We need a remote-controlled tracked mulcher for contractors who clear road, canal and rail banks. At the moment they send a man with a brushcutter onto slopes nobody should stand on. They cut grass, brambles and young trees up to about 3 cm thick, in a 2 m swath. Most passes run along banks of up to 50°, but the machine also has to get itself up and down them. The operator may stand 100 m away, and if the signal drops, everything has to stop and hold. They work eight-hour days far from any socket. Stopping every two hours to refill is fine. About 6 km/h on the flat is enough.

It rides on a lorry with a 4 m bed, within the 2.55 m road width, and should weigh 2,800 kg ready to work. With the tool off the front, it must get through a 1.8 m yard gate. Customers will want to hang other tools on it, up to 750 kg. Keep the electrics at 12 V, like the rest of their fleet.

We'd build 25 a year. Parts and labour have to stay under €50,000 a machine, or we can't sell it. We're a plate fabrication shop. There's no money for casting or moulding tools, and we have nothing big enough to machine a frame once it's welded. Expect mud, dust and chopped grass in everything, and owners who fix things in a field.

---

**What a 50° bank asks**

I work with 3.1 t, which is what the pieces add up to with fluids, not with the 2.8 t asked for. The weight is then 30.4 kN. On 50° the pull down the slope is 30.4 × sin 50° = 23.3 kN. Rolling drag adds about 2 kN.

Across the slope, the machine tips when its centre of mass passes over the lower track's edge. I want 10° in hand, so I size for 60°. A fixed carrier that just fits the gate is 1.8 m wide and needs its centre of mass under 900 / tan 60° = 520 mm. The crankshaft alone lies at 640. A fixed 2.4 m carrier would allow 693 mm, but it can't pass the gate. So the tracks slide: 1,600 mm over the belts when in, 2,400 when out, 400 of travel a side.

**Power that can follow moving tracks**

Eight hours at 35 kW is 280 kWh. At 150 Wh/kg, batteries would weigh nearly 1.9 t. A diesel it is, 50 kW at 2,800 rpm.

Shafts to tracks that move 400 mm, and to a head that lifts, would need sliding joints in the mud. Hoses just bend, so every powered axis is hydraulic. A pump stack on the flywheel has one closed loop per track and one for the rotor. Gear pumps serve the cylinders and the fan.

Each sprocket has 14 teeth at 86 pitch, so its pitch radius is 192 mm. Climbing needs 25.3 / 2 × 0.192 = 2.4 kNm a side. The 750 cm³ wheel motors give 2.7 kNm rated and 4.3 peak. Holding needs 2.2 kNm, and the spring-applied brakes have 4.5. At 94 rpm the machine does 6.8 km/h.

**Slides without machining**

Each track frame hangs on two 100 × 100 × 10 box beams, which run in 130 × 8 sleeves through the hull. The left and right beams are staggered so that they pass each other. If one extended track takes the whole weight, the centre of mass lies ahead of both its beams, so the right front one sees 30.4 × 853 / 640 = 40.5 kN. Times 0.685 m that is 27.8 kNm at the hull side, or about 320 MPa on 87 cm³. S355 yields at 355, too close for bumps: beams and strips have to be worked out afresh before release.

Bored guides would be the usual answer, but we can't machine the welded hull. Each beam therefore bears at only two places: on acetal strips in the sleeve's mouth and on acetal pads in its own tail. Shims of 0 to 3 mm take up the weldment's errors, and later the wear. With the track out, these supports are about 320 apart. The mouth then carries some 131 kN on 100 × 60 mm, 22 MPa on average. A 50/30 cylinder a side pulls 22.6 kN at 180 bar.

**Keeping the belt on**

A side slope pushes the belt off its wheels. A comb of 15 mm wear plate runs between the belt's horns and overlaps them by 12 mm in height. The idler is tensioned by a 50 mm cylinder at 60 bar, 11.8 kN. Full drive in reverse can load it with two runs of 22.4 kN, so the recoil accumulator is charged to 230 bar and gives way only above 45 kN.

**The cutting head**

Fixed knives would chip on stones. Twenty hinged hammers, each 138 wide at 98 pitch, overlap by 40 and sweep exactly 2,000 mm. At 2,500 rpm on a 440 mm circle they move at 58 m/s. Each 1.5 kg hammer pulls with about 18 kN. That is 45 MPa in its M16 bolt, in double shear.

A motor on the rotor's end would stick out some 380 mm beyond the side plate. I put it inboard and above, and drive through a belt with four XPB ribs. The guard then ends about 135 mm outside the plate. The drive is rated at 150 Nm on the rotor, 39 kW at 2,500 rpm.

The engine can't feed that and full travel together: it has 170 Nm. The controller holds the tool pump to 135 Nm, so the rotor slows under its full torque, and takes back travel when the engine droops.

The front hood opens 60° for tall growth. Shut, it rests on steel stops, so a push on its lip goes into the side plates and not into its small cylinder.

**Lifting 750 kg**

A parallelogram would keep the head level, but doubles the pivots. The head follows the ground on its own roller with the lift floating, so one welded frame on two 40 mm pins is enough. A 750 kg tool with its centre 0.4 m ahead of the plate needs 750 × 9.81 × 1.08 = 7.9 kNm, and the frame about 0.5 more. Two 63/35 cylinders pull 38.8 kN each. Their lever is shortest with the lift down, 200 mm, which still gives 15.5 kNm.

**Materials and making at 25 a year**

The cost aim and the ban on tooling settle this: no castings of our own. The structure is S355 plate, cut by laser, or by plasma from 20 mm up, with 0.3 mm of play where sections pass through, folded and welded. Bonnet and doors are 2 mm DC01. Sprockets, track guides and the counter-knife are 450 HB wear steel. Pins that need strength are turned from 42CrMo4.

Holes for the lift's and hood's pins are opened in line from a jig after welding, which needs no large machine. The track rollers' axles are clamped between the frame plates by through bolts, with shims for the width.

Engine, pumps, motors, cylinders, belts, cooler and radio are bought. Developing any of them for 25 machines would swallow the budget.

**Tanks, hoses and the stop circuit**

The oil tank holds 72 l. Its suction duct opens at the middle of the floor, where oil remains whichever way the machine leans. Fuel is drawn from a swirl pot in the middle of its tank.

Hoses to each track arch between hull and shield, with slack for the 400 mm. The fan reverses to blow chaff off the cooler. The aerial stands outside on the roof, clear of the steel covers.

On the 12 V side, the stop button or a lost link drops two force-guided relays. That centres the pumps, sets the brakes and shuts off the fuel. They pull in again only on a reset.

**Assembly and field service**

The track units are built complete and slid into the hull. The fuel tank goes in next, then engine and pumps as one piece, then oil tank, controls and cooler. The head hangs on two hooks over the tool plate until its six M16 bolts are in. Bonnet and side doors open by hand. Wear strips draw out along the beam once their split keeper is off.

**Check against the brief**

- 2 m cut: met, 2,000 mm. Stems of 3 cm: to be tested.
- Along 50°: tipping is met if the centre of mass lies under 1,007 mm with the tracks out; my 60° reserve needs 693, to be weighed. Grip takes a friction of tan 50° = 1.19, more than rubber lugs usually find on grass, so spikes or a winch have to be worked out; neither is in the model yet. Grip, and the engine's lubrication at this tilt: to be tested.
- Up 50°: met on torque in a straight line, 2.4 kNm of 2.7 rated; turning on the slope draws on the peak. Tipping backwards: to be worked out, as for backing down. Grip: 25.3 / 19.5 = 1.30 needed, so it wants the same aid; to be tested.
- Down 50°: missed with the head carried. The machine tips onto it at an estimated 31°, so steep descents need the head on its roller, floating, which is still to be tested at 50°. One touch of the lift would undo that, so it backs down instead, head uphill and carried as a counterweight. Where the bank steepens gradually, the controller's tilt sensor sees to that: past 20° nose-up it bars float and any lowering of the head, and past 20° nose-down, 11° short of tipping, it lets the machine go only back the way it came. How hard it may brake there is to be tested. At a sharp edge the lock comes too late: once the centre of mass, 0.3 m behind the idlers' axles, is past the edge, the machine pitches from level to the full 50° at once and tips onto its head. That is still missed: a sensor for the ground ahead of the tracks has to stop it there, and none is drawn. Until then the operator has to take such an edge tail first. The machine's tipping angle when backing down, with the head fully raised, has to be worked out once the centre of mass is weighed.
- 6 km/h: met, 6.8.
- 100 m and stop on lost signal: provided for, to be tested.
- Two hours a fill: 38 l, of which about 10 l can't be reached on a 50° bank (½ × 2.0 × 2.4 × 4.2 dm). The other 28 l last 2.8 h at an estimated 10 l/h. To be tested.
- Lorry: met, about 3.47 m long and 2.40 m wide with the tracks out.
- Gate: met, 1.60 m.
- 750 kg tool: lifting is met with its centre up to 0.4 m ahead of the plate, 8.4 kNm needed of 14 rated. Tipping forward with it isn't shown, and needs the carrier's weighed centre of mass.
- 12 V: met.
- Mud, dust and field repair: seals, beam wipers, a reversing fan and bolted wear parts are drawn, but still to be tried in dirt and with hand tools.
- 2,800 kg: missed, by about 300 kg. Losing that means working out hull and frames afresh in thinner plate, so I ask the buyer: can the lorries carry 3.1 t?
- €50,000: not costed; quotes for bought parts and our own hours have to be added up before release.

Other trade-offs: with the tracks out, 200 mm a side runs on uncut growth. The lifting rings may lift only the bare carrier, and the head is slung separately. Someone will still hook up the whole machine. Its centre of mass, head included, lies by my estimate 0.3 m behind the idlers' axles, and front rings 0.4 m behind them would let it nose over. They therefore stand only 58 mm behind these axles, about 0.24 m ahead of the centre of mass. Safe lifting in one piece is still missed: rings and frames have to be worked out for 3.1 t, and so has a way for the slings past the belts, which overhang the rings by 65 mm. The bare carrier can't be lifted safely without that way either. The drive belt's rating, about 60 kW against a 51 kW peak, is an estimate for its supplier to confirm.

The model below doesn't have that lifting, the beams and their strips, the grip aid or the edge sensor worked out yet, and I won't release it without them. The weight waits for the buyer's answer.

design.py (build123d, millimetres) builds the pieces and their assembly, and ends with product, the parts list, where each made piece names the folder of its shop programs. Its other words: bodies: what moves as one, the first standing still; joins: how the copies of a body hold; joints: a tree, each at 0 in the pose drawn; stops: copies that meet at the end of a range; loops: pins that close a linkage; couples: gears, screws, belts and cables; rolls: how it runs on the floor; cables: drawn only; order: each copy with the way it comes from, and how far; show: about six seconds of the product at work; along: threaded on before the wire is fixed; yearly: how many are made in a year; spec: the ratings, loads, sizes and flows of such a product; drives: what moves each axis; tools: tool points with their payload. Part 1 of 6:

FILE: design.py
"""Radio-controlled tracked mulcher: diesel-hydraulic carrier with a 2 m hammer flail head. It drives toward -y; +x is its left side."""

import math
from functools import cache

from build123d import *


# Tracks: 350 x 86 rubber belts with steel cores
TRACK_X, TRACK_W, TRACK_PITCH = 625, 350, 86
TRACK_CORD, TRACK_BODY, TRACK_T = 14, 37, 65  # from the inner face to the cords, the lugs' foot and their tips
SPROCKET, SPROCKET_TEETH, WHEEL_T = (960, 400), 14, 25
SPROCKET_ROOT = SPROCKET_TEETH * TRACK_PITCH / math.tau - TRACK_CORD
IDLER, IDLER_R, IDLER_HUB, IDLER_TRAVEL = (-458, 265), 200, 122, 70
ROLLER_D, ROLLER_L, ROLLER_PITCH, ROLLER_REAR = 140, 151, 223, 923
ROLLERS = [(ROLLER_REAR - k * ROLLER_PITCH, TRACK_T + ROLLER_D / 2) for k in range(6)]
TOP_ROLLER = (430, 470)
TRACK_WHEELS = [(*IDLER, IDLER_R), (*ROLLERS[0], ROLLER_D / 2), (*SPROCKET, SPROCKET_ROOT), (*TOP_ROLLER, ROLLER_D / 2)]
AXLE_D, WHEEL_SEAT, WHEEL_SEAT_L = 30, 62, 25  # BS2-2206 sealed spherical roller bearings in rollers and idlers
ROLLER_SEAL, COLLAR_D, IDLER_SPACER = 7, 40, 2.5  # a lip seal 40 x 62 x 7 stands before each roller bearing
SHIM_T, AXLE_BOLT_L = 2, 220  # shims are cut from 0.5 to 4 thick, to suit each weldment's width
FRAME_GAP, FRAME_T, INNER_T = 160, 10, 15  # the inner plate carries the overhung travel motor
PLATE_IN, PLATE_OUT = TRACK_X - FRAME_GAP / 2 - INNER_T, TRACK_X + FRAME_GAP / 2 + FRAME_T
FRAME_TOP = ((803, 497), (-432, 396))
FRAME_SLOPE = math.degrees(math.atan2(FRAME_TOP[0][1] - FRAME_TOP[1][1], FRAME_TOP[0][0] - FRAME_TOP[1][0]))
THRUST_Y, THRUST_T, WALL_Y, WALL_T, WALL_Z = 112, 20, 775, 15, 166
STAY_Y, STAY_TOP, SPOOL_D, SPOOL_ROOM = -88, 226, 68, 10
GUIDE_T, GUIDE_LUG, GUIDE_BOLTS, GUIDE_Z, GUIDE_RAMP = 15, 46, (180, 214), (TRACK_T + 12, 230), (30, 16)
GUIDE_WALLS = [(STAY_Y, WALL_T), (THRUST_Y, THRUST_T), (WALL_Y, WALL_T)]
GUIDE_Y = [y + t + GUIDE_LUG / 2 for y, t in GUIDE_WALLS]
ACCUMULATOR, ACCUMULATOR_BOLTS, PIPE_HOLE = (478, 290), (-28, 28), (50, 280)  # its block lies behind the hatch
SHIELD_X, SHIELD_Y, SHIELD_Z, SHIELD_T = 440, 640, (440, 530, 745), 5
DECKS = {"Front deck": (-200, 540), "Rear deck": (515, 230)}  # start and length
FORK_T, FORK_H, FORK_NOSE, YOKE_Y, YOKE_T = 15, 70, 40, -245, 30
FORK_RAIL_Y, FORK_RAIL_T, FORK_RAIL_KNEE, FORK_RAIL_THROAT = (-530, -150), 15, -350, (20, -182)  # the knee clears the recoiled idler's hub, the throat its rim
DRIVE_PCD, SPROCKET_PCD, DRIVE_BODY, DRUM_D, SPROCKET_PLAY = 228, 270, 190, 240, 0.1
MOTOR_RIB_H, MOTOR_RIB_T, MOTOR_RIB_R, MOTOR_RIB_Y, MOTOR_RIB_SLOPE, MOTOR_WEB_Y = 75, 12, 136, (25, -430), 9, -158  # the motor's boxed seat
RINGS = [(776, 325), (-400, 325)]  # the front pair stands ahead of the whole machine's centre of mass; they lift the bare carrier, once the slings have a way past the belts, and lash the whole machine; the head is unbolted, and slung by the lugs on its top
HATCH, HATCH_BOLTS = (413, 280), [(296, 280), (530, 280)]

# Gauge slides
BEAM, BEAM_WALL, BEAM_Z, BEAM_L, GAUGE_STROKE = 100, 10, 350, 1205, 400
SLEEVE, SLEEVE_WALL, SLEEVE_END, CAP_T = 130, 8, 510, 6  # each sleeve runs on past the hull's far side, and is shut there
# A beam bears at two places only, on greased acetal: four strips in the sleeve's mouth, and eight pads on its own tail. Each lies on a shim, chosen from 0 to 3
# thick to suit the weldments and to take up wear, which leaves 0.5 of play a side. The shims take up 3 either way in the beams' pitch, and the play
# 2 more of taper along the stroke; the rear beams' are chosen last, at half stroke.
STRIP, TONGUE, TONGUE_R, WEAR_T, WEAR_SHIM_T = (100, 90), 40, 1, 5, 1.5
TAIL_PAD_D, TAIL_HOLE, TAIL_PAD_X = 60, 25, (45, 110)
SLEEVE_NIPPLE = 420
BEAM_Y = {1: (-90, 550), -1: (55, 695)}
GAUGE_Y, GAUGE_PIN_X = {1: 240, -1: 360}, 495
KEEPER_T, PAD_SPACER_T, PAD_T, CLAMP_T, PAD_BOLTS = 6, 15, 8, 3, [(y, z) for y in (-45, 45) for z in (-80, 80)]
PAD_PLATE, MOUTH_NIPPLE_Z = (134, 190), 50

# Hull and hoop
HULL_X, HULL_T, BELLY_T, BELLY_Z, SILL_Z, SILL_T, NOSE_Y = 340, 10, 8, 256, 780, 8, -772
HULL_TOP, HULL_IN = SILL_Z - SILL_T, HULL_X - HULL_T
HOOP_X, HOOP_TOP, HOOP_Y, HOOP_W, HOOP_D, HOOP_R, HOOP_WALL = 508, 1358, 180, 80, 60, 180, 5
BUMPER_X, BUMPER_Z, BUMPER_D, BUMPER_R, BUMPER_T = 316, (620, 754), 66, 30, 4
REAR_Y, COOLER_Z = (965, 1235), 620
MOUNTS, MOUNT_Z = [(s * 250, y) for s in (1, -1) for y in (300, 790)], 560  # either side of the centre of mass of engine and pumps
SUMP_HATCH, SUMP_HATCH_Y, SUMP_COVER_T = (300, 170), 870, 6  # under the engine's drain plug
SUMP_BOLTS = [(s * 168, SUMP_HATCH_Y + y) for s in (1, -1) for y in (-70, 70)]
DRAINS = [(s * 295, y) for s in (1, -1) for y in (-550, -200, 170, 300, 435, 935)]
HOSE_HOLE, HOSE_SLOT, LIFT_HOLE, LIFT_HOLE_D, TENSION_HOLE, TENSION_HOLE_D = (475, 505), (210, 100), (-330, 722), 44, (155, 385), 30

# Lift
PIVOT, LIFT_BASE, LIFT_LUG, LIFT_X, LIFT_RANGE = (-560, 350), (-200, 590), (-930, 640), 384, (-19, 36)
ARM_T, ARM_GAP, CHEEK_T, BOSS_L, HUB_L, HUB_D, HUB_BORE = 12, 37, 12, 25.5, 86, 75, 44
CHEEK_X = 2 * LIFT_X - HULL_X
LIFT_TUBE, TOOL_Y, TOOL_T, TOOL_W, TOOL_Z = (-1120, 430), -1240, 15, 900, (300, 730)
MOUNT_T = 20  # the head's plate is tapped M16
TOOL_BOLTS = [(s * 290, z) for s in (1, -1) for z in (340, 540, 680)]

# Cylinders: bore, rod, tube, closed length, pin, eye width, neck, base, piston, barrel length, stroke
GAUGE_RAM = (50, 30, 60, 605, 25, 30, 29, 22, 40, 564, 400)
GAUGE_BASE_X = GAUGE_PIN_X - GAUGE_RAM[3]
LIFT_RAM = (63, 35, 75, 532, 30, 35, 34, 28, 50, 479, 277)
HOOD_RAM = (40, 25, 50, 567, 20, 25, 24, 18, 32, 439, 145)  # 11 of its stroke are left when the hood lies on its stops
CIRCLIPS = {12: (11.5, 1, 1.1), 20: (19, 1.2, 1.3), 25: (23.9, 1.2, 1.3), 30: (28.6, 1.5, 1.6), 40: (37.5, 1.75, 1.85), 50: (47, 2, 2.15)}  # DIN 471: groove, ring, groove width

# Flail head
HEAD_X, SIDE_T, SHELL_T, CUT = 1005, 12, 6, 2000
HEAD_OUT = HEAD_X + SIDE_T
SHELL = [(-1707, TOOL_Z[1]), (-1560, TOOL_Z[1]), (-1372, 500), (-1372, 335)]
LINER_T = 5
ROTOR, ROTOR_D, ROTOR_WALL, ROTOR_X, CUT_R = (-1640, 365), 160, 8, 972, 220
SHROUD_X, WRAP_RING = 1001, (66, 70, 12)  # the tube runs on over the stubs' bolts and a ring on each housing, so that nothing winds round the seals
HAMMERS, HAMMER_PITCH, HAMMER_PIN_R, HAMMER_EYE, HAMMER_BUSH, LUG_T, LUG_GAP = 20, 98, 115, 40, 25, 12, 42
# From the middle to the left end; the right half has their negatives. One hammer strikes every 18 degrees, and their forces and moments cancel
HAMMER_ANGLES = (81, -135, 117, -9, 153, -45, 63, -99, 27, -171)
STUB_PCD, HOUSING_PCD, COVER_PCD, BEARING_X = 108, 180, 110, HEAD_OUT + 5  # 22210 bearings, 50 x 90 x 23
NIPPLE_Z, NIPPLE_REACH, NIPPLE_TURN = 18, 70, {1: 0, -1: 120}  # the nipples stand clear of the flanges, the right one through the guard
BEARING_FLOAT, SEAT_GRIP, HUB_PLAY = 2, 0.02, 0.08  # the idle bearing floats either way in its housing; m5 seats on the stubs
MOTOR, SLIDE_R, SLIDE_T, SAE_B = (-1335, 820), 105, 15, 146  # SAE B pad: pilot 101.6, two bolts 146 apart
SLIDE_SLACK, SLIDE_TAKE_UP, MOTOR_FLANGE = 25, 10, 16  # the motor slides in to fit the belt, and out to tension it
SLIDE_CLAMP_T, SLIDE_CLAMP_R, SLIDE_BORE, SLIDE_BOLT_L = 12, 12, 102, 45  # the slide's bolts are worked from the motor's side, with the belt on
BELT_ANGLE = math.degrees(math.atan2(ROTOR[1] - MOTOR[1], ROTOR[0] - MOTOR[0]))
ROTOR_PULLEY, MOTOR_PULLEY, PULLEY_X, PULLEY_W, PULLEY_HUB = 190, 166, 1072, 82, 45
PULLEY_LIP, PULLEY_RIM = (PULLEY_W - PULLEY_HUB) / 2, 12  # the rims reach in past the hubs, over the seal cover and the motor's nose
GROOVES, GROOVE_PITCH, GROOVE_W, GROOVE_DEEP, GROOVE_ANGLE, GROOVE_OVER = 4, 19, 16.1, 17.5, 34, 3.5  # ISO 4183 SPB grooves
BELT_RIB = 13  # XPB section
GUARD = [(*ROTOR, 130), (*MOTOR, 112)]
RIB_H, GUARD_X = 45, 1143
GUARD_POSTS = [(-1443, 658), (-1542, 512)]
KNIFE_X, KNIFE = (-900, -560, -220, 220, 560, 900), (25, 40)
GUSSET_X, HOOK_X, TOP_LUG_X = (-400, -130, 130, 400), 230, (560, 620, 700, 790)
TOP_LUG_Y, TOP_LUG_Z, TOP_LUG_T = -1630, 40, 10
PUSH_EYE = (-1622, 770)  # for a push bar
SKID, SKID_D, SKID_R, WEB_T = [(-2098, 410), (-2075, 225), (-1660, 115), (-1300, 95), (-1222, 310)], 60, 120, 8
SKID_BOLTS, BRACKET_BOLTS, UPPER_BOLT = [(-2005, 370), (-1770, 200), (-1462, 190)], [(-1385, 235), (-1330, 235)], (-1330, 360)
CUT_STEPS = (0, 32, 64)  # three cutting heights
DRUM, BRACKET_T, DRUM_SEAT_L = (-1335, 135), 15, 16  # support roller, on 206KRR bearings, 30 x 62 x 16/24
DRUM_X = HEAD_X - SHIM_T - BRACKET_T
DRUM_END = DRUM_X - 4.5
HINGE, HOOD_X, HOOD_T, HOOD_RANGE = (-1745, 722), 1002, 5, 60
HOOD_LIP = [(-2050, 535), (-2064, 465)]
HINGE_TUBE, HOOD_RIB_T = 70, 10  # the tube turns 3 from the shell's edge, so the chamber stays shut there at every angle
HOOD_HUB_D, HOOD_HUB_L, HOOD_BUSH = 40, 25, 23
HOOD_BEAM, HOOD_BEAM_AT = (100, 50, 3), 130  # down the slope; its rear wall stands under the toes of the ram's lugs
HOOD_STOP, HOOD_STOP_AT = (25, 60, 40), 46  # from the front of the ribs' lower edge
RAM_BASE, RAM_LUG, RAM_LUG_T, LUG_BOSS_T = (-1215, 803), (-1916, 788), 10, 6
FLAP_H, FLAP_T, STRIP_T, FLAP_BOLTS, FLAP_PITCH = 212, 8, 4, 17, 122

# Bonnet and doors; sizes are those of the inner face
SKIN_T, SKIN_X, LEAN, SHOULDER = 2, 488, 5, 125
ROOF_Z, ROOF_SLOPE, BONNET_REAR = 1314, 10.5, 130
NOSE, NOSE_SLOPE, LIP_Z, NOSE_L, BROW_SLOPE, BROW_R = (-795, 968), 40, 945, 358, 24, 200
BONNET_HINGE, HINGE_X, HINGE_ARM, HINGE_ARM_T, POST = (-740, 900), 222, 45, 5, (80, 60)
DOUBLER_T, DOUBLER_V, BONNET_RIB_X, BONNET_RIB_T, BONNET_RIB_H = 5, (12, 128), 244, 4, 40  # the frame inside the nose
STRUT_TOP, STRUT_FOOT, STRUT_L, STRUT_STROKE, STRUT_RISE = (-661, 982), (-483, 805), 385, 150, 11  # gas springs 8/18
DOOR_Y, DOOR_Z, DOOR_HINGE, DOOR_HINGE_Z = (240, 920), (805, 1305), (500, 234), (880, 1130)
LOCK, LATCH, LATCH_PIVOT, LATCH_SCREWS = (880, 165), (96, 140), (502, 129), (-23, 23)  # on the side's plane: y, height over the sill
LATCH_KNOB_H = 36  # it reaches out to the latch, which stands clear of the bonnet's lower edge as that swings up
ROOF_VENTS = [[(55, -5), (245, 5), (290, -130), (250, -160), (55, -175)], [(85, -265), (295, -255), (305, -420), (55, -410)]]
NOSE_VENT = [(-225, 270), (-180, 150), (-100, 147), (-50, 80), (50, 80), (100, 147), (180, 150), (225, 270), (80, 318), (-80, 318)]
CHEEK_VENT = [(262, 108), (352, 80), (412, 172), (385, 255), (340, 282)]
SIDE_VENT = [(58, 378), (-108, 345), (-80, 42), (68, 58)]
FRONT_VENT = {1: [(-205, 330), (-488, 274), (-293, 12), (-200, 24)], -1: [(-192, 330), (-482, 277), (-502, 228), (-360, 208), (-183, 122)]}
DOOR_VENTS = [[(345, 100), (535, 93), (528, 388), (352, 391)], [(645, 96), (835, 93), (845, 290), (795, 378), (630, 381)]]
DOOR_SCREWS, SIDE_SCREWS, DOOR_STRIP = [(600, 252), (600, 380)], [(97, 263), (97, 393)], (320, 97)
MESH_T, MESH_HOLE, MESH_PITCH = 1.5, 9, 15
LAMPS, LAMP_LEADS = [(307, 52), (-307, 52)], [(267, 52), (-267, 52)]
HOUSING_X, HOUSING_TOP, HOUSING_T, TAIL_Y, BEACON_Y, BEACON_LEAD = 380, 1285, 3, 1332, 1070, 985
AERIAL = (150, 1040)  # on the cooler housing's roof, outside the steel covers
HOUSING_BOLTS = [(s * 398, y) for s in (1, -1) for y in (995, 1175)]
FRAME_BOLTS = [(1220, 766), (1220, 1232)]
GRILLE_BOLTS = [(s * 335, z) for s in (1, -1) for z in (675, 1240)]
PANEL = {"stop": (1010, 960), "key": (1010, 1030), "lamp": (1010, 1085)}

# Engine bay
CRANK, ENGINE_PCD, ENGINE_PILOT, COUPLING_PCD = (250, 640), 381, 361.95, 200  # SAE J617 No. 4 flywheel housing: twelve M10 holes
PUMP_PLATE_T, PUMP_SPIGOT, PUMP_PILOT, PILOT_PLAY = 15, 5, 101.6, 0.05  # SAE B pad
CRADLE_W, CRADLE_L, CRADLE_T, CRADLE_TOP, CRADLE_FOOT_T = 140, 435, 6, -90, 12  # from the pumps' flange and axis
CRADLE_BOLTS, TAIL_BOLTS = [(s * x, z) for s in (1, -1) for x, z in ((92, -83), (35, -152))], [(s * 35, -420) for s in (1, -1)]
MOUNT_D, MOUNT_SPIGOT, SHELF_T, REBOUND_T = 75, 40, 15, 24
PICKUP, PICKUP_L, LOOP_SENSOR, SENSOR_L = (0, 45, 207), 55, (-85, -505, -40), 50  # on the flywheel housing, and on the tool pump
FAN_Z, FAN_Y, FAN_LEG, CORE_Y, SHROUD_L = 950, 1008, 280, 1148, 112
FAN_BOLTS = [(s * 318, FAN_Z + z) for s in (1, -1) for z in (-35, 35)]
CORE_X, CORE_T, CORE_Z, ISOLATOR_T, COOLER_POST_T = 350, 85, (COOLER_Z + 5, 1255), 5, 6
COOLER_BOLTS, COOLER_CAP = [(CORE_Y + 20, 680), (CORE_Y + 20, 1190)], (250, CORE_Y + 20)
OIL_TANK, OIL_TANK_Y = (640, 370, 314), -215  # width, length, height: 72 l
FUEL_TANK, FUEL_TANK_Y = (400, 425, 230), -375  # 38 l; it is drawn from a swirl pot in its middle, which stays covered on a 45 degree bank down to 8 l
TANK_T, TANK_FLOOR, RAIL_T = 3, 4, 10
OIL_BOLTS = [(s * 356, y) for s in (1, -1) for y in (-150, 150)]
FUEL_BOLTS = [(s * 218, y) for s in (1, -1) for y in (-180, 180)]
# Oil comes back under its level on the right, and crosses the weir; the pumps' ports draw it through a low duct from the middle of the floor, which lies 155 or
# more under the oil across a 55 degree bank, with the gauge at its lowest. The tank breathes at the lid's middle, through a riser
OIL_RETURNS, OIL_PORTS, OIL_DRAIN, WEIR_H, DROP_L, RISER_L = [(-180, 0), (-180, 115)], [(200, -60), (200, 60)], (-200, -60), 150, 230, 80
WEIR_X, DUCT = -100, (240, 170, 35)
CLEAN_OUT, CLEAN_OUT_D, CLEAN_OUT_PCD, CLEAN_OUT_T = 160, 210, 186, (10, 2, 5)  # ring, gasket and cover
LEVEL_X, LEVEL_Z, LEVEL_PITCH = 120, 240, 76
FUEL_NECK, FUEL_DRAIN, FILLER_L, POT_D, POT_H = (155, -65), (-110, -110), 270, 120, 120
CANISTER_BOLTS = [(88, -40), (88, 40)]
VALVE_AT, VALVE_BOLTS = (-20, -590), [(-150, 0), (150, 0)]
COUPLER_Y, COUPLERS = -285, [(-444, 882), (-444, 815), (-389, 904), (-389, 852), (-389, 800)]  # 20 of finger room round each sleeve
BATTERY_AT, BATTERY, POSTS = (292, 92), (175, 278, 190), (-65.5, 110)  # ahead of the engine, away from its exhaust
STRAP_SEAT, STRAP_PAD = BATTERY[2] - 6, (40, 270, 3)  # the strap squeezes a sponge rubber pad from 6 to 3, in the lid's channel
BOX_X, BOX_Y, BOX_BOLT = -392, {"relay": 340, "controller": 570, "receiver": 775}, {"relay": 92, "controller": 92, "receiver": 72}
BOARD, BOARD_T, BOARD_HOLES = (84, 124), 1.6, [(x, y) for x in (-36, 36) for y in (-45, 45)]
LID_SCREWS = [(x, y) for x in (-52, 52) for y in (-72, 72)]

HEXAGONS = {4: (7, 2.8), 6: (10, 4), 8: (13, 5.3), 10: (16, 6.4), 12: (18, 7.5), 16: (24, 10)}  # across flats, head height
BUTTONS = {6: (10.5, 3.3, 4), 8: (14, 4.4, 5)}  # head, its height, and the key
LOCK_NUTS = {6: (5.2, 7.1), 8: (6.8, 9.2), 10: (8.4, 11.4), 12: (10.8, 14.4), 16: (14.8, 19.6)}
PITCHES = {3: 0.5, 4: 0.7, 6: 1, 8: 1.25, 10: 1.5, 12: 1.75, 16: 2}
BEARING_GRIP = 0.03  # interference of a ring that turns against its load
SEAM = 0.3  # play of a tube or hub in the plate that it is welded into
SIDES = (1, -1)
UP, DOWN, FRONT, BACK, LEFT, RIGHT = (0, 0, 1), (0, 0, -1), (0, -1, 0), (0, 1, 0), (1, 0, 0), (-1, 0, 0)
ON_FLOOR = (Align.CENTER, Align.CENTER, Align.MIN)


# Sketch and placing helpers

def sin(a):
    return math.sin(math.radians(a))


def cos(a):
    return math.cos(math.radians(a))


def tan(a):
    return math.tan(math.radians(a))


def polar(r, angle, about=(0, 0)):
    return about[0] + r * cos(angle), about[1] + r * sin(angle)


def heading(a, b):
    return math.degrees(math.atan2(b[1] - a[1], b[0] - a[0]))


def bolt_circle(d, count, about=(0, 0), start=0):
    return [polar(d / 2, start + k * 360 / count, about) for k in range(count)]


def rounded(points, radius=0, closed=True):
    """A wire through the points; a point's third number, or else radius, rounds that corner."""
    corners = []
    for k, p in enumerate(points):
        here, r = Vector(p[:2]), p[2] if len(p) > 2 else radius
        if not r or not closed and k in (0, len(points) - 1):
            corners.append([here])
            continue
        a, b = ((Vector(q[:2]) - here).normalized() for q in (points[k - 1], points[(k + 1) % len(points)]))
        half = a.get_angle(b) / 2
        corners.append([here + a * (r / tan(half)), here + (a + b).normalized() * (r / sin(half) - r), here + b * (r / tan(half))])
    edges = []
    for k, corner in enumerate(corners):
        if len(corner) == 3:
            edges.append(Edge.make_three_point_arc(*corner))
        if closed or k < len(corners) - 1:
            edges.append(Edge.make_line(corner[-1], corners[(k + 1) % len(corners)][0]))
    return Wire(edges)


def outline(points, radius=0):
    face = Face(rounded(points, radius))
    return face if face.normal_at().Z > 0 else Face(rounded(points[::-1], radius))


def beside(points, distance):
    """The open line through the points, moved to its left."""
    ways = [heading(a, b) for a, b in zip(points, points[1:])]
    turns = [(b - a + 180) % 360 - 180 for a, b in zip(ways[:1] + ways, ways + ways[-1:])]
    return [polar(distance / cos(turn / 2), way + turn / 2 + 90, p) for p, way, turn in zip(points, ways[:1] + ways, turns)], turns


def folded(points, t, radius):
    """The section of a folded sheet that lies to the left of the points; radius is the inner one."""
    other, turns = beside(points, t)
    radii = [(p[2] if len(p) > 2 else radius) for p in points]
    near = [(*p[:2], turn and r + t * (turn > 0)) for p, r, turn in zip(points, radii, turns)]
    far = [(*p, turn and r + t * (turn < 0)) for p, r, turn in zip(other, radii, turns)]
    return outline(near + far[::-1])


def leaving(a, b):
    """The angle on wheel a at which a band leaves it for wheel b."""
    return heading(a, b) - math.degrees(math.acos((a[2] - b[2]) / math.dist(a[:2], b[:2])))


def band(wheels, out=0):
    """The line of a band round wheels (u, v, radius), listed anticlockwise."""
    edges = []
    for k, wheel in enumerate(wheels):
        after = wheels[(k + 1) % len(wheels)]
        on, off = leaving(wheels[k - 1], wheel), leaving(wheel, after)
        edges.append(Edge.make_three_point_arc(*(polar(wheel[2] + out, on + f * ((off - on) % 360), wheel) for f in (0, 0.5, 1))))
        edges.append(Edge.make_line(polar(wheel[2] + out, off, wheel), polar(after[2] + out, off, after)))
    return Wire(edges)


def holes(points, d):
    with Locations(*points):
        Circle(d / 2, mode=Mode.SUBTRACT)


def windows(points, w, h, r, turn=0):
    with Locations(*points):
        if 2 * r == min(w, h):
            SlotOverall(max(w, h), min(w, h), rotation=turn + 90 * (h > w), mode=Mode.SUBTRACT)
        else:
            RectangleRounded(w, h, r, rotation=turn, mode=Mode.SUBTRACT)


def spin(profile, axis=Axis.Z, mode=Mode.ADD):
    """Revolves (radius, length) points about Z, or about X or Y."""
    plane = Plane.XZ if axis == Axis.Z else Plane.YX if axis == Axis.X else Plane.XY
    revolve(plane * outline(profile), axis, mode=mode)


def block(x, y, z, r=0, mode=Mode.ADD):
    """A box between these limits, its upright edges rounded."""
    extrude(Plane.XY.offset(z[0]) * outline([(x[0], y[0]), (x[1], y[0]), (x[1], y[1]), (x[0], y[1])], r), z[1] - z[0], mode=mode)


def rod(start, way, d, length, mode=Mode.ADD):
    with Locations(facing(start, way)):
        Cylinder(d / 2, length, align=ON_FLOOR, mode=mode)


def bore(start, way, d, length):
    rod(start, way, d, length, Mode.SUBTRACT)


def facing(at, way):
    """The place at which a piece's z points that way; its x lies along y if the way is along x."""
    return Plane(at, x_dir=BACK if abs(way[0]) > 0.9 else LEFT, z_dir=way).location


def aimed(x, base, end):
    """The place of a cylinder whose pins lie along x, ports up."""
    return Plane((x, *base), x_dir=(0, end[0] - base[0], end[1] - base[1]), z_dir=(0, end[1] - base[1], base[0] - end[0])).location


def mirrored(points):
    return [(-p[0], *p[1:]) for p in points]


def both_sides(half):
    return half + mirrored(half)[::-1]


ROOF = Plane((0, 0, ROOF_Z), x_dir=LEFT, z_dir=(0, -sin(ROOF_SLOPE), cos(ROOF_SLOPE)))
FACE = Plane((0, *NOSE), x_dir=LEFT, z_dir=(0, -sin(NOSE_SLOPE), cos(NOSE_SLOPE)))
FLANK = {s: Plane((s * SKIN_X, 0, SILL_Z), x_dir=BACK, z_dir=(cos(LEAN), 0, s * sin(LEAN))) for s in SIDES}
HOOD = [polar(HINGE_TUBE / 2 + HOOD_T, leaving((*HINGE, HINGE_TUBE / 2 + HOOD_T), (*HOOD_LIP[0], 0)), HINGE), *HOOD_LIP]
HOOD_ANGLE, LIP_ANGLE = heading(*HOOD[:2]), heading(*HOOD_LIP[::-1])
LIP = Plane((0, *polar(22, LIP_ANGLE, HOOD[2])), x_dir=LEFT, z_dir=(0, -sin(LIP_ANGLE), cos(LIP_ANGLE)))
FLAP_X = [((k - (FLAP_BOLTS - 1) / 2) * FLAP_PITCH, 0) for k in range(FLAP_BOLTS)]
SLIDE_BOLTS = [polar(88, BELT_ANGLE + a) for a in (48, -48, 132, -132)]
MOTOR_BOLTS = bolt_circle(SAE_B, 2, start=BELT_ANGLE + 90)
ENGINE_BOLTS = bolt_circle(ENGINE_PCD, 12, start=15)
HINGE_BOLTS, HINGE_WASHER_T = [(153, 56), (239, 56)], 1.6
LATCH_Z = SILL_Z + LATCH[1] + 1.3
DRIVE_BOLTS = bolt_circle(DRIVE_PCD, 12, SPROCKET, 90)[:7]


# Standard parts

def hexagon(flats, height, z=0):
    with BuildSketch(Plane.XY.offset(z)) as section:
        RegularPolygon(flats / 2, 6, major_radius=False)
    extrude(section.sketch, height)


@cache
def make_bolt(d, length):
    """ISO 4017."""
    with BuildPart() as bolt:
        hexagon(*HEXAGONS[d])
        rod((0, 0, 0), DOWN, d, length)
    return bolt.part


@cache
def make_cap_screw(d, length):
    """ISO 4762."""
    head, key = {3: (5.5, 2.5), 4: (7, 3), 6: (10, 5), 8: (13, 6), 12: (18, 10)}[d]
    with BuildPart() as screw:
        Cylinder(head / 2, d, align=ON_FLOOR)
        rod((0, 0, 0), DOWN, d, length)
        with BuildSketch(Plane.XY.offset(d)):
            RegularPolygon(key / 2, 6, major_radius=False)
        extrude(amount=-0.55 * d, mode=Mode.SUBTRACT)
    return screw.part


def make_button_screw(d, length):
    """ISO 7380."""
    head, high, key = BUTTONS[d]
    with BuildPart() as screw:
        spin([(0, -length), (d / 2, -length), (d / 2, 0), (head / 2, 0), (head / 2, 0.7), (0.36 * head, 0.76 * high, d / 2), (0.4 * d, high), (0, high)])
        with BuildSketch(Plane.XY.offset(high)):
            RegularPolygon(key / 2, 6, major_radius=False)
        extrude(amount=-0.35 * d, mode=Mode.SUBTRACT)
    return screw.part


def make_set_screw(d, length):
    """ISO 4026."""
    with BuildPart() as screw:
        spin([(0, -length), (0.35 * d, -length), (d / 2, 0.15 * d - length), (d / 2, 0), (0, 0)])
        with BuildSketch():
            RegularPolygon(d / 4, 6, major_radius=False)
        extrude(amount=-0.6 * d, mode=Mode.SUBTRACT)
    return screw.part


@cache
def make_lock_nut(d):
    with BuildPart() as nut:
        hexagon(HEXAGONS[d][0], LOCK_NUTS[d][0])
        Cylinder(0.45 * HEXAGONS[d][0], LOCK_NUTS[d][1], align=ON_FLOOR)
        bore((0, 0, 0), UP, d, 2 * d)
    return nut.part


@cache
def make_thin_nut(d, flats, height):
    with BuildPart() as nut:
        hexagon(flats, height)
        bore((0, 0, 0), UP, d, height)
    return nut.part


@cache
def make_circlip(d):
    """DIN 471; its plier lugs are left off"""
    groove, t, _ = CIRCLIPS[d]
    with BuildPart() as ring:
        with BuildSketch():
            Circle(groove / 2 + 0.08 * d + 1)
            Circle(groove / 2, mode=Mode.SUBTRACT)
            Rectangle(0.13 * d, d, align=(Align.CENTER, Align.MAX), mode=Mode.SUBTRACT)
        extrude(amount=t)
    return ring.part


@cache
def make_ring(inner, outer, width, z=0):
    """A bush, or the room of a groove."""
    with BuildPart() as ring:
        spin([(inner / 2, z), (outer / 2, z), (outer / 2, z + width), (inner / 2, z + width)])
    return ring.part


@cache
def make_outer_ring(inner, outer, width):
    """A bearing's outer ring with its seals, which lie 1 deep."""
    r, rim, near, far = inner / 2 + 0.05, 0.43 * outer, width / 4 - 0.05, width * 3 / 4 + 0.05
    with BuildPart() as ring:
        spin([(r, 1), (rim, 1), (rim, 0), (outer / 2, 0), (outer / 2, width), (rim, width), (rim, width - 1), (r, width - 1), (r, far), (r + 5, far),
            (r + 5, near), (r, near)])
    return ring.part


@cache
def make_inner_ring(shaft, outer, width, proud=0):
    """A bearing's inner ring with the row of rolling parts."""
    r, near, far = outer / 2, width / 4, width * 3 / 4
    with BuildPart() as ring:
        spin([(shaft / 2, -proud), (r, -proud), (r, near), (r + 5, near), (r + 5, far), (r, far), (r, width + proud), (shaft / 2, width + proud)])
    return ring.part


@cache
def make_shaft_seal(shaft, outer, w):
    """DIN 3760; its open side faces +z."""
    r, h = shaft / 2, (outer - shaft) / 2
    ring = [(0.93, 0), (1, 0.1), (1, 0.9), (0.93, 1), (0.76, 1), (0.72, 0.95), (0.72, 0.28)]
    lip = [(0.3, 0.28), (0.25, 0.42), (0.3, 0.56), (0.3, 0.76), (0.36, 0.8), (0.36, 0.88), (0.3, 0.95), (0.23, 0.95), (0, 0.72), (0.205, 0.28), (0.22, 0)]
    with BuildPart() as seal:
        with BuildSketch(Plane.XZ):
            add(outline([(r + a * h, b * w) for a, b in ring] + [(r + a * w, b * w) for a, b in lip]))
            with Locations((r + 0.34 * w, 0.66 * w)):  # the garter spring
                Circle(0.07 * w)
        revolve(axis=Axis.Z)
    return seal.part


@cache
def make_grease_nipple(reach=0):
    """DIN 71412 A, M6, on a straight extension of that reach."""
    with BuildPart() as nipple:
        spin([(0, -5.5), (3, -5.5), (3, reach), (2.4, reach + 3), (2.4, reach + 5.5), (3.25, reach + 7.5), (2, reach + 10), (0, reach + 10)])
        hexagon(7, reach + 3)
    return nipple.part


def make_grommet(sheet):
    """For a 12 mm hole; z = 0 is the sheet's outer face."""
    with BuildPart() as grommet:
        spin([(3.2, 2), (8, 2), (8, 0), (6, 0), (6, -sheet), (7.5, -sheet), (6, -sheet - 2), (3.2, -sheet - 2)])
    return grommet.part


def make_edge_trim(w, h, plate):
    """Lines a hose's way through a plate, whose outer face is z = 0."""
    with BuildPart() as trim:
        for out, z, t in ((5, 0, 2), (0, -plate, plate), (1.5, -plate - 2, 2), (-2, -plate - 2, plate + 4)):
            with BuildSketch(Plane.XY.offset(z)):
                SlotOverall(w + 2 * out, h + 2 * out) if w > h else Circle(h / 2 + out)
            extrude(amount=t, mode=Mode.ADD if out >= 0 else Mode.SUBTRACT)
    return trim.part


def ram_eye(size, x, way):
    pin, wide, neck = size[4:7]
    rod((x, -wide / 2, 0), BACK, 2 * pin, wide)
    block(sorted((x, x + way * neck)), (-wide / 2, wide / 2), (-0.8 * pin, 0.8 * pin))
    rod((x, 0, 0), UP, 6.5, pin + 10)  # its bush's grease nipple
    bore((x, -wide / 2, 0), BACK, pin + 0.2, wide)


def ram_ports(size):
    return size[6] + size[7] + 4, size[9] - 70


@cache
def make_ram_barrel(size):
    bore_d, rod_d, tube, closed, _, _, neck, base, piston, front, stroke = size
    with BuildPart() as barrel:
        spin([(0, neck), (tube / 2 - 2, neck), (tube / 2, neck + 2), (tube / 2, front - 2), (tube / 2 - 2, front), (0, front)], Axis.X)
        for x in ram_ports(size):
            rod((x, 0, 0), UP, 24, tube / 2 + 10)
        bore((neck + base, 0, 0), LEFT, bore_d, piston + stroke)
        bore((neck + base, 0, 0), LEFT, rod_d + 0.1, closed)
        ram_eye(size, 0, 1)
    return barrel.part


BURST_VALVE = (ram_ports(LIFT_RAM)[1] - 40, ram_ports(LIFT_RAM)[1] + 30)


def make_lift_barrel():
    """A hose-burst valve and a lock-out cock sit on the port that carries the head."""
    with BuildPart() as barrel:
        add(make_ram_barrel(LIFT_RAM))
        block(BURST_VALVE, (-17, 17), (36, 66), 3)
        block((BURST_VALVE[0] + 15, BURST_VALVE[1] - 10), (-5, 5), (66, 71), 3)  # the cock's lever
    return barrel.part


@cache
def make_ram_rod(size):
    bore_d, rod_d, _, closed, _, _, neck, base, piston, _, _ = size
    with BuildPart() as ram:
        rod((neck + base, 0, 0), LEFT, bore_d - 0.1, piston)
        rod((neck + base, 0, 0), LEFT, rod_d, closed - 2 * neck - base + 2)
        ram_eye(size, closed, -1)
    return ram.part


# Pins: diameter and grip; a head at one end, a DIN 471 circlip at the other
PINS = {
    "Gauge pin": (25, GAUGE_RAM[5] + 20.4), "Ram pin": (20, HOOD_RAM[5] + 1 + 2 * (RAM_LUG_T + LUG_BOSS_T)),
    "Bonnet pin": (12, 2 * HINGE_ARM + HINGE_ARM_T), "Door pin": (12, 16),
}
# Pins that a welded flag and its bolt keep from turning, in holes bored in line after welding: diameter, grip, place, and the way the flag points
FLAG_PINS = {
    "Pivot pin": (40, CHEEK_X + CHEEK_T - HULL_IN, PIVOT, heading(PIVOT, IDLER)), "Lift base pin": (30, CHEEK_X + CHEEK_T - HULL_IN, LIFT_BASE, 0),
    "Lift rod pin": (30, ARM_GAP + 2 * ARM_T, LIFT_LUG, -90), "Hood pin": (20, HEAD_OUT - HOOD_X + HOOD_HUB_L, HINGE, HOOD_ANGLE),
}
PIN_PLAY, PIN_FLOAT, FLAG_T, FLAG_L, FLAG_SPIGOT = 0.08, 0.4, 8, 45, 16


@cache
def make_pin(name):
    d, grip = PINS[name]
    groove, _, slot = CIRCLIPS[d]
    r, head, high, at = (d - PIN_PLAY) / 2, d / 2 + (4 if d > 12 else 3), 5 if d > 12 else 3, -grip - PIN_FLOAT
    with BuildPart() as pin:
        spin([(0, high), (head - 1, high), (head, high - 1), (head, 0), (r, 0), (r, at), (groove / 2, at), (groove / 2, at - slot), (r, at - slot),
            (r, at - slot - 4), (r - 1, at - slot - 5), (0, at - slot - 5)])
    return pin.part


def clip_on(name):
    """Where a pin's circlip lies on it."""
    d, grip = PINS[name]
    return Pos(0, 0, -grip - PIN_FLOAT - CIRCLIPS[d][2])


def make_flag_pin(name):
    d, grip = FLAG_PINS[name][:2]
    r, spigot, end = (d - PIN_PLAY) / 2, FLAG_SPIGOT / 2, -grip - 4
    with BuildPart() as pin:
        spin([(0, FLAG_T), (spigot - 2, FLAG_T), (spigot, FLAG_T - 2), (spigot, 0), (r, 0), (r, end + 2), (r - 1, end), (0, end)])
    return pin.part


def make_pin_flag():
    with BuildPart() as flag:
        with BuildSketch():
            add(Face(band([(0, 0, 20), (FLAG_L, 0, 12)])))
            holes([(0, 0)], FLAG_SPIGOT + SEAM)
            holes([(FLAG_L, 0)], 9)
        extrude(amount=FLAG_T)
    return flag.part


def flag_bolt(name):
    _, _, at, way = FLAG_PINS[name]
    return polar(FLAG_L, way, at)


# Track units

def track_stations(shift=0):
    """A plane at each tooth window of the belt, or at each steel core if shift is 0.5, on the cord line, z outward."""
    line = band(TRACK_WHEELS, TRACK_CORD)
    count = round(line.length / TRACK_PITCH)
    places = [((k + shift) / count) % 1 for k in range(count)]
    return [Plane((0, (line @ u).X, (line @ u).Y), x_dir=LEFT, z_dir=(0, (line % u).Y, -(line % u).X)).location for u in places]


def sprocket_phase():
    window = max((p.position for p in track_stations()), key=lambda p: p.Y)
    return heading(SPROCKET, (window.Y, window.Z))


def make_track():
    with BuildPart() as lug:
        with BuildSketch(Plane.XY.offset(TRACK_BODY - TRACK_CORD - 8)):
            add(outline([(4, -6), (70, -6), (TRACK_W / 2 + 9, -42), (TRACK_W / 2 + 9, 14), (70, 44), (4, 44)]))
        extrude(amount=TRACK_T - TRACK_BODY + 12, taper=14)
    with BuildPart() as horns:  # each core's two horns keep the belt on the wheels
        for s in SIDES:
            extrude(Plane.XZ * outline([(s * 16, -8), (s * 40, -8), (s * 33, -38), (s * 19, -38)]), 14, both=True)
    with BuildPart() as track:
        with BuildSketch(Plane.YZ):
            add(Face(band(TRACK_WHEELS, TRACK_BODY)))
            add(Face(band(TRACK_WHEELS)), mode=Mode.SUBTRACT)
        extrude(amount=TRACK_W / 2, both=True)
        with Locations(*track_stations(), *(p * Rot(0, 0, 180) for p in track_stations(0.5))):
            add(lug.part)
        extrude(Plane.YZ * Face(band(TRACK_WHEELS, TRACK_T)), TRACK_W / 2 - 0.5, both=True, mode=Mode.INTERSECT)
        with Locations(*track_stations(0.5)):
            add(horns.part)
        with Locations(*track_stations()):  # a window for a tooth between each two cores
            Box(30, 46, 2 * (TRACK_BODY - TRACK_CORD), mode=Mode.SUBTRACT)
    return track.part


def make_sprocket():
    root = SPROCKET_ROOT
    with BuildPart() as wheel:
        with BuildSketch(Plane.YZ):
            Circle(root)
            with PolarLocations(0, SPROCKET_TEETH):
                add(outline([(root - 6, -21), (root + 24, -9, 5), (root + 24, 9, 5), (root - 6, 21)]))
            holes([(0, 0)], DRUM_D + SPROCKET_PLAY)
            holes(bolt_circle(SPROCKET_PCD, 8), 13.5)
        extrude(amount=WHEEL_T / 2, both=True)
    return wheel.part


def make_travel_motor_case():
    """Radial piston wheel motor; z = 0 is the middle of the track, z points outward."""
    seat = -FRAME_GAP / 2
    with BuildPart() as case:
        spin([(0, -185), (80, -185), (DRIVE_BODY / 2, -170), (DRIVE_BODY / 2, seat), (132, seat), (132, seat + 30), (60, seat + 30), (60, 100), (0, 100)])
        block((-50, 50), (-55, 55), (-230, -185), 8)  # its port block
        for u, v in bolt_circle(DRIVE_PCD, 12):
            bore((u, v, seat), UP, 16, 26)
    return case.part


def make_travel_motor_drum():
    seat = -WHEEL_T / 2
    with BuildPart() as drum:
        spin([(60.05, -49.9), (135, -49.9), (135, -42), (149, -40), (149, seat), (DRUM_D / 2, seat), (DRUM_D / 2, 40), (DRUM_D / 2 - 2, 42),
            (DRUM_D / 2 - 2, 136), (DRUM_D / 2 - 10, 146), (45, 146), (40, 152), (0, 152), (0, 100.1), (60.05, 100.1)])
        with Locations(*((u, v, 146) for u, v in bolt_circle(180, 8))):  # the end cover's screw heads
            Cylinder(9, 7, align=ON_FLOOR)
        for u, v in bolt_circle(SPROCKET_PCD, 8):
            bore((u, v, seat), DOWN, 12, 24)
    return drum.part


def wheel_bore(length, d, deep):
    """Two bearing seats and the room between them, from +z to -z."""
    seat = (WHEEL_SEAT - BEARING_GRIP) / 2
    half = [(seat + 0.5, length / 2), (seat, length / 2 - 0.5), (seat, length / 2 - deep), (d / 2, length / 2 - deep)]
    return half + [(r, -z) for r, z in half[::-1]]


def make_track_roller():
    r, end, tread, spool = ROLLER_D / 2, ROLLER_L / 2, 42, SPOOL_D / 2
    half = [(r - 2, -end), (r, 2 - end), (r, -tread), (spool, 8 - tread)]
    with BuildPart() as roller:
        spin(half + [(a, -z) for a, z in half[::-1]] + wheel_bore(ROLLER_L, 46, 1 + ROLLER_SEAL + WHEEL_SEAT_L))
    return roller.part


ROLLER_SPAN, AXLE_PLAY = ROLLER_L - 2 * (ROLLER_SEAL + 1), 0.02  # over both bearings


def make_roller_axle():
    """Hollow, for the bolt that clamps it between the frame's plates; the outer seal runs on its collar. Its inner end stays short of the shim."""
    r, collar, outer, inner = (AXLE_D - AXLE_PLAY) / 2, COLLAR_D / 2, FRAME_GAP / 2, SHIM_T + 0.5 - FRAME_GAP / 2
    with BuildPart() as axle:
        spin([(8.5, inner), (r - 1, inner), (r, inner + 1), (r, ROLLER_SPAN / 2), (collar, ROLLER_SPAN / 2), (collar, outer - 2), (collar - 1, outer),
            (8.5, outer)])
    return axle.part


COLLAR_L = (FRAME_GAP - ROLLER_SPAN) / 2 - SHIM_T


def make_axle_collar():
    """Pressed on the axle's inner end until both inner rings and their spacer stand solid; the inner seal runs on it."""
    with BuildPart() as collar:
        spin(sleeve_profile(AXLE_D - AXLE_PLAY - 0.05, COLLAR_D, COLLAR_L))
    return collar.part


SPACER_WALL = 4.5


def make_bearing_spacer():
    """As long as the roller's shoulders lie apart. The bolt's 100 kN pass through it and shorten it by 0.08, well within the bearings' end play."""
    return make_round_tube(COLLAR_D, SPACER_WALL, ROLLER_SPAN - 2 * WHEEL_SEAT_L)


def make_shim():
    with BuildPart() as shim:
        with BuildSketch():
            Circle(COLLAR_D / 2)
            holes([(0, 0)], 17)
        extrude(amount=SHIM_T)
    return shim.part


def make_idler_axle():
    r, end = (AXLE_D - AXLE_PLAY) / 2, FRAME_GAP / 2 - 1
    with BuildPart() as axle:
        spin([(0, -end), (r - 1, -end), (r, 1 - end), (r, end - 1), (r - 1, end), (0, end)])
    return axle.part


def make_idler_hub():
    end = IDLER_HUB / 2
    with BuildPart() as hub:
        spin([(44, -end), (45, 1 - end), (45, end - 1), (44, end)] + wheel_bore(IDLER_HUB, 46, WHEEL_SEAT_L))
    return hub.part


def make_idler_disc():
    with BuildPart() as disc:
        with BuildSketch(Plane.YZ):
            Circle(IDLER_R)
            holes([(0, 0)], 90 + SEAM)
            holes(bolt_circle(236, 6), 76)
        extrude(amount=WHEEL_T / 2, both=True)
    return disc.part

def make_fork_arm():
    with BuildPart() as arm:
        with BuildSketch(Plane.YZ):
            add(outline([(-FORK_NOSE, -FORK_H / 2, 10), (YOKE_Y - IDLER[0], -FORK_H / 2), (YOKE_Y - IDLER[0], FORK_H / 2), (-FORK_NOSE, FORK_H / 2, 10)]))
            holes([(0, 0)], AXLE_D + 0.3)
        extrude(amount=FORK_T / 2, both=True)
        bore((0, 0, 0), FRONT, 8, FORK_NOSE)  # for the axle's set screw
    return arm.part


def make_fork_yoke():
    with BuildPart() as yoke:
        with BuildSketch(Plane.XZ):
            Rectangle(FRAME_GAP - 4, FORK_H)
            holes([(0, 0)], 17.5)
        extrude(amount=-YOKE_T)
    return yoke.part


def make_fork_rail():
    """One over and one under the fork. Its arms stiffen both side plates and join behind the idler, so that the plates share a side load on it."""
    (nose, tail), out, inner = FORK_RAIL_Y, FRAME_GAP / 2, FRAME_GAP / 2 - FORK_T
    with BuildPart() as rail:
        with BuildSketch():
            add(outline(both_sides([(out, tail), (out, nose), (inner, nose), (inner, FORK_RAIL_KNEE, 60), (*FORK_RAIL_THROAT, 18)])))
        extrude(amount=FORK_RAIL_T / 2, both=True)
    return rail.part


TENSIONER_L = THRUST_Y - YOKE_Y - YOKE_T


def make_tensioner_barrel():
    with BuildPart() as barrel:
        spin([(0, 0), (30, 0), (30, 250), (15.05, 250), (15.05, 210), (25, 210), (25, 170 - IDLER_TRAVEL - 30), (0, 170 - IDLER_TRAVEL - 30)])
        bore((0, 0, 0), UP, 16, 30)
    return barrel.part


def make_tensioner_rod():
    with BuildPart() as ram:
        spin([(0, 140), (24.95, 140), (24.95, 180), (15, 180), (15, TENSIONER_L), (0, TENSIONER_L)])
        bore((0, 0, TENSIONER_L), DOWN, 16, 30)
    return ram.part


def make_accumulator():
    """The idler's recoil spring; x = 0 is the inner plate's face. The idler starts to give at 45 kN, and is fully back at 60."""
    with BuildPart() as accumulator:
        block((0, 90), (-50, 10), (-45, 45), 4)  # check valve and relief
        rod((45, -50, 0), FRONT, 88, 245)
        with BuildSketch(Plane((90, -14, 0), z_dir=LEFT)):  # the let-down screw faces the hatch
            RegularPolygon(8.5, 6, major_radius=False)
        extrude(amount=25)
        for z in ACCUMULATOR_BOLTS:
            bore((0, 0, z), LEFT, 10, 18)
    return accumulator.part


def frame_side():
    add(outline([(*FRAME_TOP[0], 8), (815, 300, 30), (968, 215, 30), (968, 92, 40), (-500, 92, 60), (-560, 200, 60), (-545, 387, 90)]))
    add(outline([(TOP_ROLLER[0] - 70, 450), (TOP_ROLLER[0], TOP_ROLLER[1] + 36, 35), (TOP_ROLLER[0] + 70, 460)]))


def make_outer_plate():
    with BuildPart() as plate:
        with BuildSketch(Plane.YZ):
            frame_side()
            holes([SPROCKET], 310)
            holes(ROLLERS + [TOP_ROLLER], 17)
            windows([HATCH], 190, 56, 15)
            holes(HATCH_BOLTS, 8)
        extrude(amount=FRAME_T / 2, both=True)
    return plate.part


def make_inner_plate(side):
    with BuildPart() as plate:
        with BuildSketch(Plane.YZ):
            frame_side()
            add(Face(band([(*SPROCKET, 157), (520, 440, 48), (880, 220, 80)])))
            windows([(SPROCKET[0] + 150, SPROCKET[1])], 300 + DRIVE_BODY + 0.6, DRIVE_BODY + 0.6, (DRIVE_BODY + 0.6) / 2)  # the motor slides in from behind
            holes(DRIVE_BOLTS, 17.5)
            holes(ROLLERS + [TOP_ROLLER], 17)
            windows([(y, BEAM_Z) for y in BEAM_Y[side]], BEAM + SEAM, BEAM + SEAM, 2 * BEAM_WALL)
            holes([TENSION_HOLE], TENSION_HOLE_D)
            holes([(ACCUMULATOR[0], ACCUMULATOR[1] + z) for z in ACCUMULATOR_BOLTS], 11)
            windows([(y, sum(GUIDE_BOLTS) / 2) for y in GUIDE_Y], 28, 64, 14)  # a socket reaches the guide's bolts through these
        extrude(amount=INNER_T / 2, both=True)
    return plate.part


def make_hatch():
    with BuildPart() as cover:
        with BuildSketch(Plane.YZ):
            RectangleRounded(264, 80, 12)
            holes([(y - HATCH[0], 0) for y, _ in HATCH_BOLTS], 9)
        extrude(amount=1.5, both=True)
    return cover.part


def make_thrust_wall():
    """Bears the tensioner."""
    with BuildPart() as wall:
        with BuildSketch(Plane.XZ):
            add(outline(both_sides([(FRAME_GAP / 2, WALL_Z), (FRAME_GAP / 2, 330)])))
            holes([(0, IDLER[1])], 17.5)
            holes(both_sides([PIPE_HOLE]), 18)
        extrude(amount=-THRUST_T)
    return wall.part


def make_cross_wall(top):
    with BuildPart() as wall:
        with BuildSketch(Plane.XZ):
            add(outline(both_sides([(FRAME_GAP / 2, WALL_Z), (FRAME_GAP / 2, top)])))
        extrude(amount=-WALL_T)
    return wall.part


def make_frame_wall():
    return make_cross_wall(286)


def make_guide_stay():
    """Bears the guide's nose, under the tensioner."""
    return make_cross_wall(STAY_TOP)


def make_motor_rib():
    """Runs from over or under the travel motor to beyond the rear beam's axis; x = 0 is the inner plate's face, y = 0 the motor's axis."""
    rear, front = MOTOR_RIB_Y
    with BuildPart() as rib:
        with BuildSketch():
            add(outline([(0, rear), (-40, rear, 10), (-MOTOR_RIB_H, -50, 40), (-MOTOR_RIB_H, -260, 100), (-12, front), (0, front)]))
        extrude(amount=MOTOR_RIB_T / 2, both=True)
    return rib.part


def make_motor_web():
    """Joins both ribs into a box before the motor; z = 0 is the lower rib's face."""
    height = MOTOR_RIB_R + MOTOR_RIB_R / cos(MOTOR_RIB_SLOPE) + (MOTOR_WEB_Y - MOTOR_RIB_T / 2) * tan(MOTOR_RIB_SLOPE)
    with BuildPart() as web:
        with BuildSketch(Plane.XZ):  # its corners clear the ribs' welds
            add(outline([(-10, 0), (0, 10), (0, height - 10), (-10, height), (10 - MOTOR_RIB_H, height), (10 - MOTOR_RIB_H, 0)]))
        extrude(amount=MOTOR_RIB_T / 2, both=True)
    return web.part


def make_guide_lug():
    with BuildPart() as lug:
        with BuildSketch(Plane.YZ):
            add(outline([(-GUIDE_LUG / 2, WALL_Z), (GUIDE_LUG / 2, WALL_Z, 8), (GUIDE_LUG / 2, GUIDE_Z[1], 8), (-GUIDE_LUG / 2, GUIDE_Z[1])]))
            holes([(0, z) for z in GUIDE_BOLTS], 12)
        extrude(amount=WALL_T / 2, both=True)
    return lug.part


def make_hose_shield():
    """Keeps the hoses off the running belt, and goes out with it."""
    foot, low, top = SHIELD_Z
    with BuildPart() as shield:
        with BuildSketch(Plane.XZ):
            add(folded([(SHIELD_X, top), (SHIELD_X, foot), (PLATE_IN, foot)], SHIELD_T, 6))
        extrude(amount=260, both=True)
        extrude(Plane.YZ * outline(both_sides([(120, foot - 10), (120, low, 20), (260, low, 20), (260, top, 30)])), PLATE_IN, mode=Mode.INTERSECT)
    return shield.part


def make_frame_deck(length):
    with BuildPart() as deck:
        block((-FRAME_GAP / 2, FRAME_GAP / 2), (0, length), (-6, 0))
    return deck.part


def make_front_deck():
    return make_frame_deck(DECKS["Front deck"][1])


def make_rear_deck():
    return make_frame_deck(DECKS["Rear deck"][1])


def make_track_guide():
    """A comb that arches over the rollers' spools; its ramped shoes hang between the belt's horns, so that the belt can't jump off.

    A stone may lift the belt's cores onto a shoe, so it is hard, and bears on three walls, which take the whole track's load from it.
    """
    (low, top), (run, rise), arch = GUIDE_Z, GUIDE_RAMP, SPOOL_D / 2 + SPOOL_ROOM
    places = sorted(y for y, _ in ROLLERS)
    with BuildPart() as guide:
        with BuildSketch(Plane.YZ):
            shoes = [p for a, b in zip(places, places[1:]) for p in
                ((a + arch, low + rise, 5), (a + arch + run, low, 40), (b - arch - run, low, 40), (b - arch, low + rise, 5))]
            edge = [p for k, y in enumerate(places[1:]) for p in (*shoes[4 * k:4 * k + 4], (y - arch, ROLLERS[0][1]), (y + arch, ROLLERS[0][1]))][:-2]
            add(outline([*edge, (places[-1] - arch, WALL_Z, 20), (GUIDE_Y[-1] + GUIDE_LUG / 2, top, 10), (STAY_Y, top), (STAY_Y, WALL_Z),
                (places[0] + arch, WALL_Z, 20)]))
            holes(ROLLERS[1:-1], 2 * arch)
            windows([(y + t / 2, top) for y, t in GUIDE_WALLS], THRUST_T + 6, 2 * (top - WALL_Z), 3)
            windows([(y + ROLLER_PITCH / 2, 150) for y in places[2:4]], 76, 76, 25)
            holes([(y, z) for y in GUIDE_Y for z in GUIDE_BOLTS], 13.5)
        extrude(amount=GUIDE_T / 2, both=True)
    return guide.part


def box_section(w, h, wall, r):
    RectangleRounded(w, h, r)
    RectangleRounded(w - 2 * wall, h - 2 * wall, r - wall, mode=Mode.SUBTRACT)


def make_box_tube(w, h, wall, length):
    with BuildPart() as tube:
        with BuildSketch(Plane.YZ):
            box_section(w, h, wall, 2 * wall)
        extrude(amount=length / 2, both=True)
    return tube.part


def make_round_tube(d, wall, length):
    with BuildPart() as tube:
        spin([(d / 2 - wall, -length / 2), (d / 2, -length / 2), (d / 2, length / 2), (d / 2 - wall, length / 2)])
    return tube.part


def make_beam():
    with BuildPart() as beam:
        add(make_box_tube(BEAM, BEAM, BEAM_WALL, BEAM_L))
        for x in TAIL_PAD_X:
            bore((x - BEAM_L / 2, 0, -BEAM / 2), UP, TAIL_HOLE, BEAM)
            bore((x - BEAM_L / 2, -BEAM / 2, 0), BACK, TAIL_HOLE, BEAM)
    return beam.part


def make_tail_pad():
    """Its spigot is pressed into the beam's wall."""
    r, spigot = TAIL_PAD_D / 2, (TAIL_HOLE + 0.2) / 2
    with BuildPart() as pad:
        spin([(0, -9), (spigot - 1, -9), (spigot, -8), (spigot, 0), (r, 0), (r, WEAR_T - 1), (r - 1, WEAR_T), (0, WEAR_T)])
    return pad.part


def make_tail_shim():
    with BuildPart() as shim:
        with BuildSketch():
            Circle(TAIL_PAD_D / 2)
            holes([(0, 0)], TAIL_HOLE + 0.5)
        extrude(amount=WEAR_SHIM_T)
    return shim.part


SLEEVE_L, SLEEVE_MIDDLE, SLEEVE_IN = HULL_X + SLEEVE_END, (HULL_X - SLEEVE_END) / 2, SLEEVE / 2 - SLEEVE_WALL
GREASE_X = -SLEEVE_NIPPLE - SLEEVE_MIDDLE


def make_sleeve():
    with BuildPart() as sleeve:
        add(make_box_tube(SLEEVE, SLEEVE, SLEEVE_WALL, SLEEVE_L))
        bore((GREASE_X, 0, SLEEVE / 2), DOWN, 6, SLEEVE_WALL)
    return sleeve.part


def make_sleeve_cap():
    with BuildPart() as cap:
        with BuildSketch(Plane.YZ):
            RectangleRounded(SLEEVE - 4, SLEEVE - 4, 2 * SLEEVE_WALL - 2)
            holes([(0, -38)], 8)  # a vent
        extrude(amount=CAP_T / 2, both=True)
    return cap.part
